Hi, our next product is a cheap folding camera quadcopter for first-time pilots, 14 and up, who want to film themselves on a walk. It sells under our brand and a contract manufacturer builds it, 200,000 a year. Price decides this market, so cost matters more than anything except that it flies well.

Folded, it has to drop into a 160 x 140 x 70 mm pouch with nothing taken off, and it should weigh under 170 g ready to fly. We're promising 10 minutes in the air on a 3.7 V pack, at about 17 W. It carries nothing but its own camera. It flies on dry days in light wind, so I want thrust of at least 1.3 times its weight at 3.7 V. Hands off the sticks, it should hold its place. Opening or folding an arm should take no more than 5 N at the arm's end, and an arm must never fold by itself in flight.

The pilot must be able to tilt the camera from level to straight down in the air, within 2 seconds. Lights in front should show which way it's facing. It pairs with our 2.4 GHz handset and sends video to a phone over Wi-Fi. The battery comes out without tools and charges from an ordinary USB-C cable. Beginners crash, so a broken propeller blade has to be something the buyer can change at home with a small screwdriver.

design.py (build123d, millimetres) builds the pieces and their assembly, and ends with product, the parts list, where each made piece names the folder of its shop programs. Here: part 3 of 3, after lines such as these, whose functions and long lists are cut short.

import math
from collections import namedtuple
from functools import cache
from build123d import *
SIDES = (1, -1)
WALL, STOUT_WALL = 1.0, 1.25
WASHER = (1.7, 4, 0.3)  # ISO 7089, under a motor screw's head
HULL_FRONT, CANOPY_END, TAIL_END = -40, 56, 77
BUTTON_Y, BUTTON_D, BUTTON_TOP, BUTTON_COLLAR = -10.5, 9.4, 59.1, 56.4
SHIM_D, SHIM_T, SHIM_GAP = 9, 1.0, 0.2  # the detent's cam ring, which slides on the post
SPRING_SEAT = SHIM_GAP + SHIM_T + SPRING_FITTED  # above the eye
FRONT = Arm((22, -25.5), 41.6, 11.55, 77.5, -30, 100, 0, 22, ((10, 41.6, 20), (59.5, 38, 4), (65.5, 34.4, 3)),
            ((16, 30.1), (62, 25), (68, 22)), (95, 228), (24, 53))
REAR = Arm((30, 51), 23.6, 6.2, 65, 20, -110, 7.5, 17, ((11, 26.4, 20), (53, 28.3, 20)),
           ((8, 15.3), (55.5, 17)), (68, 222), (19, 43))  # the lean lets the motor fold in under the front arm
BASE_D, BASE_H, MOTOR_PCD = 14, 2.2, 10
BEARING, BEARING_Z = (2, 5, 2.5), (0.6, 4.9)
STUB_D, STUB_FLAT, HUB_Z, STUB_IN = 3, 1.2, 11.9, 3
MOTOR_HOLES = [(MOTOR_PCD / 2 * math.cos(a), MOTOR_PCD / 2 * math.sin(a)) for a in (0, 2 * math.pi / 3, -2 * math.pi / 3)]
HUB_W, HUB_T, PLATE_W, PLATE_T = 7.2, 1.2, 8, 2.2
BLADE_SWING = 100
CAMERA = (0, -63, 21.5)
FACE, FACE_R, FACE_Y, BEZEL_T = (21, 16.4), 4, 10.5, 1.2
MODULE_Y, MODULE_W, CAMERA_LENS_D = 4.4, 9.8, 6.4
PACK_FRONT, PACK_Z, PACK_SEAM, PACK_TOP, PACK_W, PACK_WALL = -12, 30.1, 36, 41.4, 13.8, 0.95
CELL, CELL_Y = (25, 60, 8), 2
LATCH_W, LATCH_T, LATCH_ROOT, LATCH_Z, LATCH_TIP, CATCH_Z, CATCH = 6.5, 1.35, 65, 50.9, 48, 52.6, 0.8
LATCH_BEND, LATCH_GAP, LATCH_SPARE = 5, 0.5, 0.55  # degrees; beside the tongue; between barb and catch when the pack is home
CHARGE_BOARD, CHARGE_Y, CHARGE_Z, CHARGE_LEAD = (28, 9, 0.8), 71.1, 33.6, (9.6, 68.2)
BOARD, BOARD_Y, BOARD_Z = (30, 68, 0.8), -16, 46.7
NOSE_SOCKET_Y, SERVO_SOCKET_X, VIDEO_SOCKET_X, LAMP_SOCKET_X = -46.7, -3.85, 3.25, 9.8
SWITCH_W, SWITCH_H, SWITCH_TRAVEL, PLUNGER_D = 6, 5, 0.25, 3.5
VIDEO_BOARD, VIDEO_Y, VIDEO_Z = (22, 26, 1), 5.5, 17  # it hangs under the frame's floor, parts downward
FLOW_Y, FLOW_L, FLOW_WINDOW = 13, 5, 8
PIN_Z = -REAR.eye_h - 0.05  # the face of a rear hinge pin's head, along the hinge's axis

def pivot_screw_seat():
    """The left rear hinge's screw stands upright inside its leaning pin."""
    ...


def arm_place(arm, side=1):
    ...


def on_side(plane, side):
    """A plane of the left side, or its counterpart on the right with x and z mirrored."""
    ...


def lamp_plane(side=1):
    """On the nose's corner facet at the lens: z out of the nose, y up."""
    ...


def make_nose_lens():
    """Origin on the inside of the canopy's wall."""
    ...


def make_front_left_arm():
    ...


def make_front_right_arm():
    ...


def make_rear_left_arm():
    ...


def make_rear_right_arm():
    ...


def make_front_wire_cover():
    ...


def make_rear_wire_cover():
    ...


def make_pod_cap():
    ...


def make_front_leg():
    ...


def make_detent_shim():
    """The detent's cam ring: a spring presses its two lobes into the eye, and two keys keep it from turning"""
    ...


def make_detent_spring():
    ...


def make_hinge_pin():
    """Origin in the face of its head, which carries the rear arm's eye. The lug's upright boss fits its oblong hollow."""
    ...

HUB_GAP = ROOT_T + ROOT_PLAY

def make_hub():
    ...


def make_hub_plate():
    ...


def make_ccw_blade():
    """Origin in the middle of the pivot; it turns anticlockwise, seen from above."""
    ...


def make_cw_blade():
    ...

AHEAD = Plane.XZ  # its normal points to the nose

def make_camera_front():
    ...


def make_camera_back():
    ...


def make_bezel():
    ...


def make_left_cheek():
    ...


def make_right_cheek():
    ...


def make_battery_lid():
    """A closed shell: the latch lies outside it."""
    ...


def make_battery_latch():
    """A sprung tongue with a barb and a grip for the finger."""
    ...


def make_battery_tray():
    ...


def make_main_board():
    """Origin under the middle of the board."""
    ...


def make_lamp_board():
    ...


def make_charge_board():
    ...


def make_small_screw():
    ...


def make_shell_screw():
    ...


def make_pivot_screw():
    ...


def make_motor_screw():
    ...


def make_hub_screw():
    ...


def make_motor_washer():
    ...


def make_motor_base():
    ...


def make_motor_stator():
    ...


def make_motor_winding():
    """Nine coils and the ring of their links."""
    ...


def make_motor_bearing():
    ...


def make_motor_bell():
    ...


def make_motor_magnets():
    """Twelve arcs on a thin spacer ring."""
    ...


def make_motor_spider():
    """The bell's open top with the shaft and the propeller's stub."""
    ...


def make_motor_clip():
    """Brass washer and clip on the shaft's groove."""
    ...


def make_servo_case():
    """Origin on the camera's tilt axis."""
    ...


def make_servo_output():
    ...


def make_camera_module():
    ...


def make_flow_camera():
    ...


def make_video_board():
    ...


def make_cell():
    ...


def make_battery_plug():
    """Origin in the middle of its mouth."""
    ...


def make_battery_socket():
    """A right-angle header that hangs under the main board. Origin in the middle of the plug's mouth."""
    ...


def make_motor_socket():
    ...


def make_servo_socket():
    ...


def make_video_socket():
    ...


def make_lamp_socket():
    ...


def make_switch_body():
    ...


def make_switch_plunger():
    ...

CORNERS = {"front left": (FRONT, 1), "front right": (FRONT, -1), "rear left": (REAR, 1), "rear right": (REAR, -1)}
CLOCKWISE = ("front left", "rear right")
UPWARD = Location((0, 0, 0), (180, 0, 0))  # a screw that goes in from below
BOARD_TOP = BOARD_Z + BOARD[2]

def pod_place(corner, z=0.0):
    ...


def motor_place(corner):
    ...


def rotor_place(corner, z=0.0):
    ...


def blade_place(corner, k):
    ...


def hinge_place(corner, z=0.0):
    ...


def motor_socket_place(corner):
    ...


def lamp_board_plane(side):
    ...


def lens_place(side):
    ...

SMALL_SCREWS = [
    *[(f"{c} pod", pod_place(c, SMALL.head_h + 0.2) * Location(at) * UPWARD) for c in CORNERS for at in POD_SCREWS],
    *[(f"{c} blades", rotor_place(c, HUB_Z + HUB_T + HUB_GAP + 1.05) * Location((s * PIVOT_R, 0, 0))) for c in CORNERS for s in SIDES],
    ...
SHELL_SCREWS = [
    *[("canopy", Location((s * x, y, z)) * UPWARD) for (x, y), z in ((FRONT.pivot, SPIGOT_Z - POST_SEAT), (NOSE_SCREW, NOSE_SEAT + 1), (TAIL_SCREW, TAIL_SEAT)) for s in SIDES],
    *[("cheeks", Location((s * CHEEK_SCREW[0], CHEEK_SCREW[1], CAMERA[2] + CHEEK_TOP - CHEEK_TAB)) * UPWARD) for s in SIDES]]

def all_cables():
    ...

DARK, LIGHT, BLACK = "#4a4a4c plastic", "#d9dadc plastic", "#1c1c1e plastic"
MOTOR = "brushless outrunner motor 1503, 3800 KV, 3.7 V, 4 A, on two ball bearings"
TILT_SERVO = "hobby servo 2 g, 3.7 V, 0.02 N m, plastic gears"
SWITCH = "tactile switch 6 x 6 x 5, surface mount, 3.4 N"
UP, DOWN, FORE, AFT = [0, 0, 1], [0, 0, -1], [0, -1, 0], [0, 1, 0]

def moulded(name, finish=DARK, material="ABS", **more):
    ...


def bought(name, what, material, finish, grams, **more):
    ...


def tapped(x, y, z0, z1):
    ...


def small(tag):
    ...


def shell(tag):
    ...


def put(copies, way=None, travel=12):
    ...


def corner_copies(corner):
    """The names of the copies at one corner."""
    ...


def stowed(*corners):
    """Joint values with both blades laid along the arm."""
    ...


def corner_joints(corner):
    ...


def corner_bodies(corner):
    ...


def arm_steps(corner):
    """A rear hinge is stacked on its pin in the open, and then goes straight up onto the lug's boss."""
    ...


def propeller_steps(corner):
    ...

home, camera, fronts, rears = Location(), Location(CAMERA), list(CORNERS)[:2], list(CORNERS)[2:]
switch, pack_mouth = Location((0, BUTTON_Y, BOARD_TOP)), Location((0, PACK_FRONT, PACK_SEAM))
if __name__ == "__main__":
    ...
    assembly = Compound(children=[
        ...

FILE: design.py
        *[lens_place(s) * make_nose_lens() for s in SIDES],  # Nose lens
        arm_place(FRONT, 1) * make_front_left_arm(),  # Front left arm-1
        arm_place(FRONT, -1) * make_front_right_arm(),  # Front right arm-1
        arm_place(REAR, 1) * make_rear_left_arm(),  # Rear left arm-1
        arm_place(REAR, -1) * make_rear_right_arm(),  # Rear right arm-1
        *[arm_place(FRONT, s) * make_front_wire_cover() for s in SIDES],  # Front wire cover
        *[arm_place(REAR, s) * make_rear_wire_cover() for s in SIDES],  # Rear wire cover
        *[pod_place(c) * make_front_leg() for c in fronts],  # Front leg
        *[pod_place(c) * make_pod_cap() for c in rears],  # Pod cap
        *[hinge_place(c) * make_detent_shim() for c in CORNERS],  # Detent shim
        *[hinge_place(c, SHIM_GAP + SHIM_T) * make_detent_spring() for c in CORNERS],  # Detent spring
        *[hinge_place(c, PIN_Z) * make_hinge_pin() for c in rears],  # Hinge pin
        *[motor_place(c) * make_motor_base() for c in CORNERS],  # Motor base
        *[motor_place(c) * make_motor_stator() for c in CORNERS],  # Motor stator
        *[motor_place(c) * make_motor_winding() for c in CORNERS],  # Motor winding
        *[motor_place(c) * Location((0, 0, z)) * make_motor_bearing() for c in CORNERS for z in BEARING_Z],  # Motor bearing
        *[rotor_place(c) * make_motor_bell() for c in CORNERS],  # Motor bell
        *[rotor_place(c) * make_motor_magnets() for c in CORNERS],  # Motor magnets
        *[rotor_place(c) * make_motor_spider() for c in CORNERS],  # Motor spider
        *[rotor_place(c) * make_motor_clip() for c in CORNERS],  # Motor clip
        *[rotor_place(c, HUB_Z) * make_hub() for c in CORNERS],  # Hub
        *[rotor_place(c, HUB_Z + HUB_T + HUB_GAP) * make_hub_plate() for c in CORNERS],  # Hub plate
        *[blade_place(c, k) * make_cw_blade() for c in CORNERS if c in CLOCKWISE for k in (0, 1)],  # CW blade
        *[blade_place(c, k) * make_ccw_blade() for c in CORNERS if c not in CLOCKWISE for k in (0, 1)],  # CCW blade
        camera * make_camera_front(),  # Camera front-1
        camera * make_camera_back(),  # Camera back-1
        camera * AHEAD.offset(FACE_Y).location * make_bezel(),  # Bezel-1
        camera * AHEAD.offset(MODULE_Y).location * make_camera_module(),  # Camera module-1
        camera * make_servo_case(),  # Servo case-1
        camera * make_servo_output(),  # Servo output-1
        camera * make_left_cheek(),  # Left cheek-1
        camera * make_right_cheek(),  # Right cheek-1
        home * make_battery_tray(),  # Battery tray-1
        home * make_battery_lid(),  # Battery lid-1
        home * make_battery_latch(),  # Battery latch-1
        Location((0, CELL_Y + CELL[1] / 2, PACK_Z + PACK_WALL)) * make_cell(),  # Cell-1
        Location((0, CHARGE_Y, CHARGE_Z)) * make_charge_board(),  # Charge board-1
        pack_mouth * make_battery_plug(),  # Battery plug-1
        pack_mouth * make_battery_socket(),  # Battery socket-1
        Location((0, BOARD_Y, BOARD_Z)) * make_main_board(),  # Main board-1
        switch * make_switch_body(),  # Switch body-1
        switch * make_switch_plunger(),  # Switch plunger-1

        Location((SERVO_SOCKET_X, NOSE_SOCKET_Y, BOARD_TOP)) * make_servo_socket(),  # Servo socket-1
        Location((VIDEO_SOCKET_X, NOSE_SOCKET_Y, BOARD_TOP)) * make_video_socket(),  # Video socket-1
        *[Location((s * LAMP_SOCKET_X, NOSE_SOCKET_Y, BOARD_TOP)) * make_lamp_socket() for s in SIDES],  # Lamp socket
        *[motor_socket_place(c) * make_motor_socket() for c in CORNERS],  # Motor socket
        *[lamp_board_plane(s).location * make_lamp_board() for s in SIDES],  # Lamp board
        Location((0, VIDEO_Y, VIDEO_Z)) * make_video_board(),  # Video board-1
        Location((0, FLOW_Y, VIDEO_Z)) * UPWARD * make_flow_camera(),  # Flow camera-1
        *[place * make_small_screw() for _, place in SMALL_SCREWS],  # Small screw
        *[place * make_shell_screw() for _, place in SHELL_SCREWS],  # Shell screw
        *[on_side(Plane(pivot_screw_seat()), s).location * UPWARD * make_pivot_screw() for s in SIDES],  # Pivot screw
        *[motor_place(c) * Location((*at, -WALL - WASHER[2])) * make_motor_washer() for c in CORNERS for at in MOTOR_HOLES],  # Motor washer
        *[motor_place(c) * Location((*at, -WALL - WASHER[2])) * UPWARD * make_motor_screw() for c in CORNERS for at in MOTOR_HOLES],  # Motor screw
        *[rotor_place(c, HUB_Z + HUB_T + HUB_GAP + 1.2) * make_hub_screw() for c in CORNERS],  # Hub screw
    ])

    sockets = ["Servo socket-1", "Video socket-1", "Lamp socket-1", "Lamp socket-2", *[f"Motor socket-{n + 1}" for n in range(len(CORNERS))]]
    spin = lambda turns: {f"{c} rotor": (-360 if c in CLOCKWISE else 360) * turns for c in CORNERS}
    folds = lambda corners, share: {f"{c} fold": abs(CORNERS[c][0].fold) * share for c in corners}
    product = {
        "name": "Folding camera quadcopter",
        "yearly": 200000,
        "pieces": {
            **moulded("Frame"), **moulded("Canopy", LIGHT), **moulded("Top panel"), **moulded("Belly cover"), **moulded("Power button"),
            **moulded("Nose lens", "clear", "PC"),
            **{k: v for c in CORNERS for k, v in moulded(f"{c.capitalize()} arm").items()},
            **moulded("Front wire cover"), **moulded("Rear wire cover"), **moulded("Front leg"), **moulded("Pod cap"), **moulded("Hinge pin", material="acetal (POM)"),
            **moulded("Detent shim", BLACK, "acetal (POM)"),
            "Detent spring": {"folder": "detent_spring", "material": "spring steel", "finish": "steel"},
            **moulded("Hub", material="PA6"), **moulded("Hub plate", material="PA6"), **moulded("CW blade", material="PA6"), **moulded("CCW blade", material="PA6"),
            **moulded("Camera front"), **moulded("Camera back"), **moulded("Bezel", "#a4a6a9 plastic"), **moulded("Left cheek"), **moulded("Right cheek"),
            **moulded("Battery tray"), **moulded("Battery lid"), **moulded("Battery latch"),
            "Main board": {"folder": "main_board", "material": "FR4"},
            "Lamp board": {"folder": "lamp_board", "material": "FR4"},
            "Charge board": {"folder": "charge_board", "material": "FR4"},
            **bought("Motor base", MOTOR, "aluminium", "black anodised", 0.9, threads=[tapped(x, y, 0, BASE_H) for x, y in MOTOR_HOLES]),
            **bought("Motor stator", MOTOR, "electrical steel", "blackened steel", 1.3),
            **bought("Motor winding", MOTOR, "copper", "#4a2512 paint", 1.1),
            **bought("Motor bearing", MOTOR, "steel", "steel", 0.2),
            **bought("Motor bell", MOTOR, "steel and aluminium", "aluminium", 1.5),
            **bought("Motor magnets", MOTOR, "neodymium", "nickel", 1.1),
            **bought("Motor spider", MOTOR, "aluminium, steel shaft", "black anodised", 0.8, threads=[tapped(0, 0, HUB_Z + STUB_IN - 0.1, HUB_Z - 1)]),
            **bought("Motor clip", MOTOR, "brass", "brass", 0.04),
            **bought("Servo case", TILT_SERVO, "ABS", BLACK, 1.9), **bought("Servo output", TILT_SERVO, "acetal", "white plastic", 0.1),
            **bought("Camera module", "USB camera module 640 x 480, 5 V, with lens, four leads and plug", "PC", BLACK, 0.7),
            **bought("Flow camera", "optical flow camera module, 3.3 V, surface mount", "PC", BLACK, 0.5),
            **bought("Video board", "Wi-Fi video transmitter module 2.4 GHz, 5 V 1 W, with USB camera port and printed aerial", "FR4", "green plastic", 2.0),
            **bought("Cell", "lithium polymer pouch cell 802560, 3.7 V, 1100 mAh, 25 C, with 15 A protection board and its thermistor", "foil", "aluminium", 22.5),
            # The connectors' brass contacts are drawn as one with their housings, and each lead's plug as one with its header
            **bought("Battery plug", "battery blade connector 2-pin 15 A, receptacle", "PA6", BLACK, 0.5),
            **bought("Battery socket", "battery blade connector 2-pin 15 A, right-angle board header", "PA6", BLACK, 0.8),
            **bought("Motor socket", "Pico-Lock 1.5 mm header with plug, 3-pin, 3 A", "PA6", BLACK, 0.16),
            **bought("Servo socket", "Pico-EZmate 1.2 mm header with plug, 3-pin, 2 A", "PA6", BLACK, 0.06),
            **bought("Video socket", "Pico-EZmate 1.2 mm header with plug, 4-pin, 2 A", "PA6", BLACK, 0.07),
            **bought("Lamp socket", "Pico-EZmate 1.2 mm header with plug, 2-pin, 2 A", "PA6", BLACK, 0.05),
            **bought("Switch body", SWITCH, "PA6", BLACK, 0.25), **bought("Switch plunger", SWITCH, "acetal", "grey plastic", 0.03),
            "Small screw": {"bought": "TAPPING 1.4x4", "finish": "blackened steel"},
            "Shell screw": {"bought": "TAPPING 1.7x6", "finish": "blackened steel"},
            "Pivot screw": {"bought": "TAPPING 2x14", "finish": "blackened steel"},
            # The motor and hub screws carry a thread-locking patch and are driven to 0.04 N m
            **bought("Motor washer", "plain washer 1.7 x 4 x 0.3", "steel", "blackened steel", 0.02),
            "Motor screw": {"bought": "ISO7045 M1.6x3", "finish": "blackened steel"},
            "Hub screw": {"bought": "ISO7045 M1.6x5", "finish": "blackened steel"}},
        "bodies": {
            "frame": ["Frame-1"],
            **{name: copies for c in CORNERS for name, copies in corner_bodies(c).items()},
            "camera": ["Camera front-1", "Camera back-1", "Bezel-1", "Camera module-1", "Servo case-1", *small("camera")],
            "battery": ["Battery tray-1", "Battery lid-1", "Battery latch-1", "Cell-1", "Charge board-1", "Battery plug-1"],
            "button": ["Power button-1", "Switch plunger-1"]},
        "joins": [
            ["Top panel-1", "Canopy-1", "snap"], *[[f"Nose lens-{n}", "Canopy-1", "glue"] for n in (1, 2)], *[[f"Lamp board-{n}", "Frame-1", "glue"] for n in (1, 2)],
            ["Bezel-1", "Camera front-1", "glue"], ["Camera module-1", "Camera front-1", "glue"], ["Servo case-1", "Camera back-1", "glue"],
            *[[part, "Main board-1", "solder"] for part in ("Switch body-1", "Battery socket-1", *sockets)], ["Flow camera-1", "Video board-1", "solder"],
            # Solvent cement, ABS to ABS
            ["Battery lid-1", "Battery tray-1", "glue"], ["Battery latch-1", "Battery lid-1", "glue"],
            *[[corner_copies(c)["cover"], corner_copies(c)["arm"], "glue"] for c in CORNERS],
            *[[part, "Battery tray-1", "glue"] for part in ("Cell-1", "Charge board-1", "Battery plug-1")],  # the cell lies on foam tape
            ["Power button-1", "Switch plunger-1", "press"]],
        "joints": [
            *[joint for c in CORNERS for joint in corner_joints(c)],
            {"name": "camera tilt", "type": "hinge", "on": "frame", "moves": "camera", "at": CAMERA, "axis": [1, 0, 0], "range": [0, 90]},
            {"name": "battery", "type": "slide", "on": "frame", "moves": "battery", "at": [0, CANOPY_END, PACK_SEAM], "axis": AFT, "range": [0, 80],
             "comes_out": True, "after": {"latch": LATCH_BEND}, "holds_by": ["Battery latch-1", "Canopy-1"]},
            {"name": "button", "type": "slide", "on": "frame", "moves": "button", "at": [0, BUTTON_Y, BOARD_TOP + SWITCH_H], "axis": DOWN,
             "range": [0, SWITCH_TRAVEL], "holds_by": ["Switch plunger-1", "Switch body-1"]}],
        "limbs": [{"name": "latch", "of": "Battery latch-1", "box": [[-LATCH_W - 0.4, LATCH_TIP - 1, LATCH_Z - 0.5], [LATCH_W + 0.4, LATCH_ROOT - 0.5, 58]],
                   "at": [0, LATCH_ROOT, 52.5], "axis": [1, 0, 0], "range": [0, LATCH_BEND]}],
        "stops": [
            *[{"joint": f"{c} fold", "at": at, "between": [corner_copies(c)["arm"], "Frame-1"]} for c, (arm, _) in CORNERS.items() for at in (0, abs(arm.fold))],
            *[{"joint": f"{c} blade {k + 1}", "at": s * BLADE_SWING, "between": [blade, corner_copies(c)["hub"]]}
              for c in CORNERS for k, blade in enumerate(corner_copies(c)["blades"]) for s in SIDES],
            {"joint": "battery", "at": 0, "between": ["Battery plug-1", "Battery socket-1"]},
            {"joint": "button", "at": SWITCH_TRAVEL, "between": ["Switch plunger-1", "Switch body-1"]}],
        "followers": [{"joint": f"{c} detent", "between": [corner_copies(c)["shim"], corner_copies(c)["arm"]], "toward": -1} for c in CORNERS],
        "springs": [{"copy": corner_copies(c)["spring"], "from": [f"{c} detent", hinge_place(c, SHIM_GAP + SHIM_T).position],
                     "to": ["frame", hinge_place(c, SPRING_SEAT).position]} for c in CORNERS],
        "drives": [
            *[{"joint": f"{c} rotor", "by": [f"Motor stator-{n + 1}", f"Motor magnets-{n + 1}"], "rated": 0.005, "peak": 0.007, "speed": 54600} for n, c in enumerate(CORNERS)],
            {"joint": "camera tilt", "by": ["Servo output-1", "Servo case-1"], "rated": 0.008, "peak": 0.02, "speed": 60}],
        "tools": [{"on": "Camera front-1", "at": [0, CAMERA[1] - FACE_Y - BEZEL_T, CAMERA[2]], "payload_kg": 0}],
        "balances": True,
        # VBAT, 3.7 V, 13 A at most: cell, 20 AWG leads, blade connector, and the main transistor beside it, which the power button turns on and the flight controller holds.
        # VSW, 3.7 V, 6 A hovering and 13 A at most: all that lies behind that transistor, on the main board's inner plane. Switched off, nothing else is live.
        #   Each motor: its own three-phase bridge, a Pico-Lock plug and three 26 AWG leads through its arm; its controller limits it to 3 A. No brakes, no encoders.
        #   It hovers at 8,140 rpm. With 50 milliohms in the pack, it reaches 10,300 rpm on a full cell (1.6 times the drone's weight from all four) and 9,300 at 3.7 V (1.3 times).
        #   Tilt servo, 0.2 A: three leads through the right cheek to the servo socket, pulsed by the flight controller.
        #   Nose lamps, 20 mA each on a full cell: two leads from each lamp board to its socket, switched by a transistor.
        # +5V, 0.25 A: step-up converter on the main board, which holds down to 2.5 V at its input.
        #   Video board: four leads to the video socket (supply and serial line). It carries the flow camera, and the nose camera's four USB leads reach it through the right cheek.
        # +3V0, 60 mA: regulator on the main board, behind a second transistor on the same gate, for the four speed controllers, the flight controller, inertial sensor, barometer and radio with its 31 mm aerial.
        # VBUS, 5 V, 0.6 A: USB-C socket on the charge board, whose charger has two leads to the cell.
        # Stop: the power button opens the main transistor, which cuts the bridges' supply; the handset's stop command, or one motor that misses its steps for 10 ms, shuts all four bridges; pulling the battery cuts everything.
        "cables": all_cables(),
        "order": [
            put("Frame-1"),
            # The frame lies on its back
            *[step for c in rears for step in arm_steps(c)],
            {"group": "camera", "steps": [
                put("Camera front-1"), put("Camera module-1", AFT), put("Bezel-1", FORE), put(["Servo case-1", "Servo output-1"], AFT), put("Camera back-1", AFT, 20),
                put(small("camera"), AFT, 15), put("Left cheek-1", [1, 0, 0]), put("Right cheek-1", [-1, 0, 0])]},
            put("@camera", DOWN, 25), put(shell("cheeks"), DOWN, 15),
            {"group": "video", "steps": [put("Video board-1"), put("Flow camera-1", DOWN)]},
            put("@video", DOWN, 15), put(small("video"), DOWN),
            # The frame stands upright; all leads are laid outward, and are plugged into the top of the board once it is screwed down
            *[step for c in fronts for step in arm_steps(c)],
            put(["Lamp board-1", "Lamp board-2"], UP),
            {"group": "main board", "steps": [put("Main board-1"), put(["Switch body-1", "Switch plunger-1"], UP), put(sockets, UP), put("Battery socket-1", DOWN)]},
            put("@main board", UP, 20), put(small("board"), UP), put("Power button-1", UP),
            {"group": "canopy", "steps": [put("Canopy-1"), *[put(f"Nose lens-{n + 1}", -lamp_plane(s).z_dir, 6) for n, s in enumerate(SIDES)], put("Top panel-1", UP)]},
            put("@canopy", UP, 25), put(shell("canopy"), DOWN, 35),
            put("Belly cover-1", DOWN, 20), put(small("belly"), DOWN, 25),
            *[step for c in CORNERS for step in propeller_steps(c)],
            {"group": "battery", "steps": [put("Battery tray-1"), put(["Cell-1", "Charge board-1", "Battery plug-1"], UP), put("Battery lid-1", UP), put("Battery latch-1", UP)]},
            put("@battery", AFT, 85)],
        "show": [
            {"move": {**spin(3), "camera tilt": 90}, "seconds": 1.5, "steady": True},
            {"move": {**spin(6), "camera tilt": 0}, "seconds": 1.5, "steady": True},
            {"move": {name: value + spin(6).get(name, 0) for name, value in stowed(*CORNERS).items()}, "seconds": 0.6},
            {"move": folds(rears, 1), "seconds": 0.7}, {"move": folds(fronts, 1), "seconds": 0.7},
            {"move": folds(fronts, 0), "seconds": 0.6}, {"move": folds(rears, 0), "seconds": 0.6},
            {"move": {name: spin(6).get(name, 0) for name in stowed(*CORNERS)}, "seconds": 0.4}],
        "spec": {"grams": 153, "volts": 3.7, "watts": 21.7, "run_hours": 0.17}}
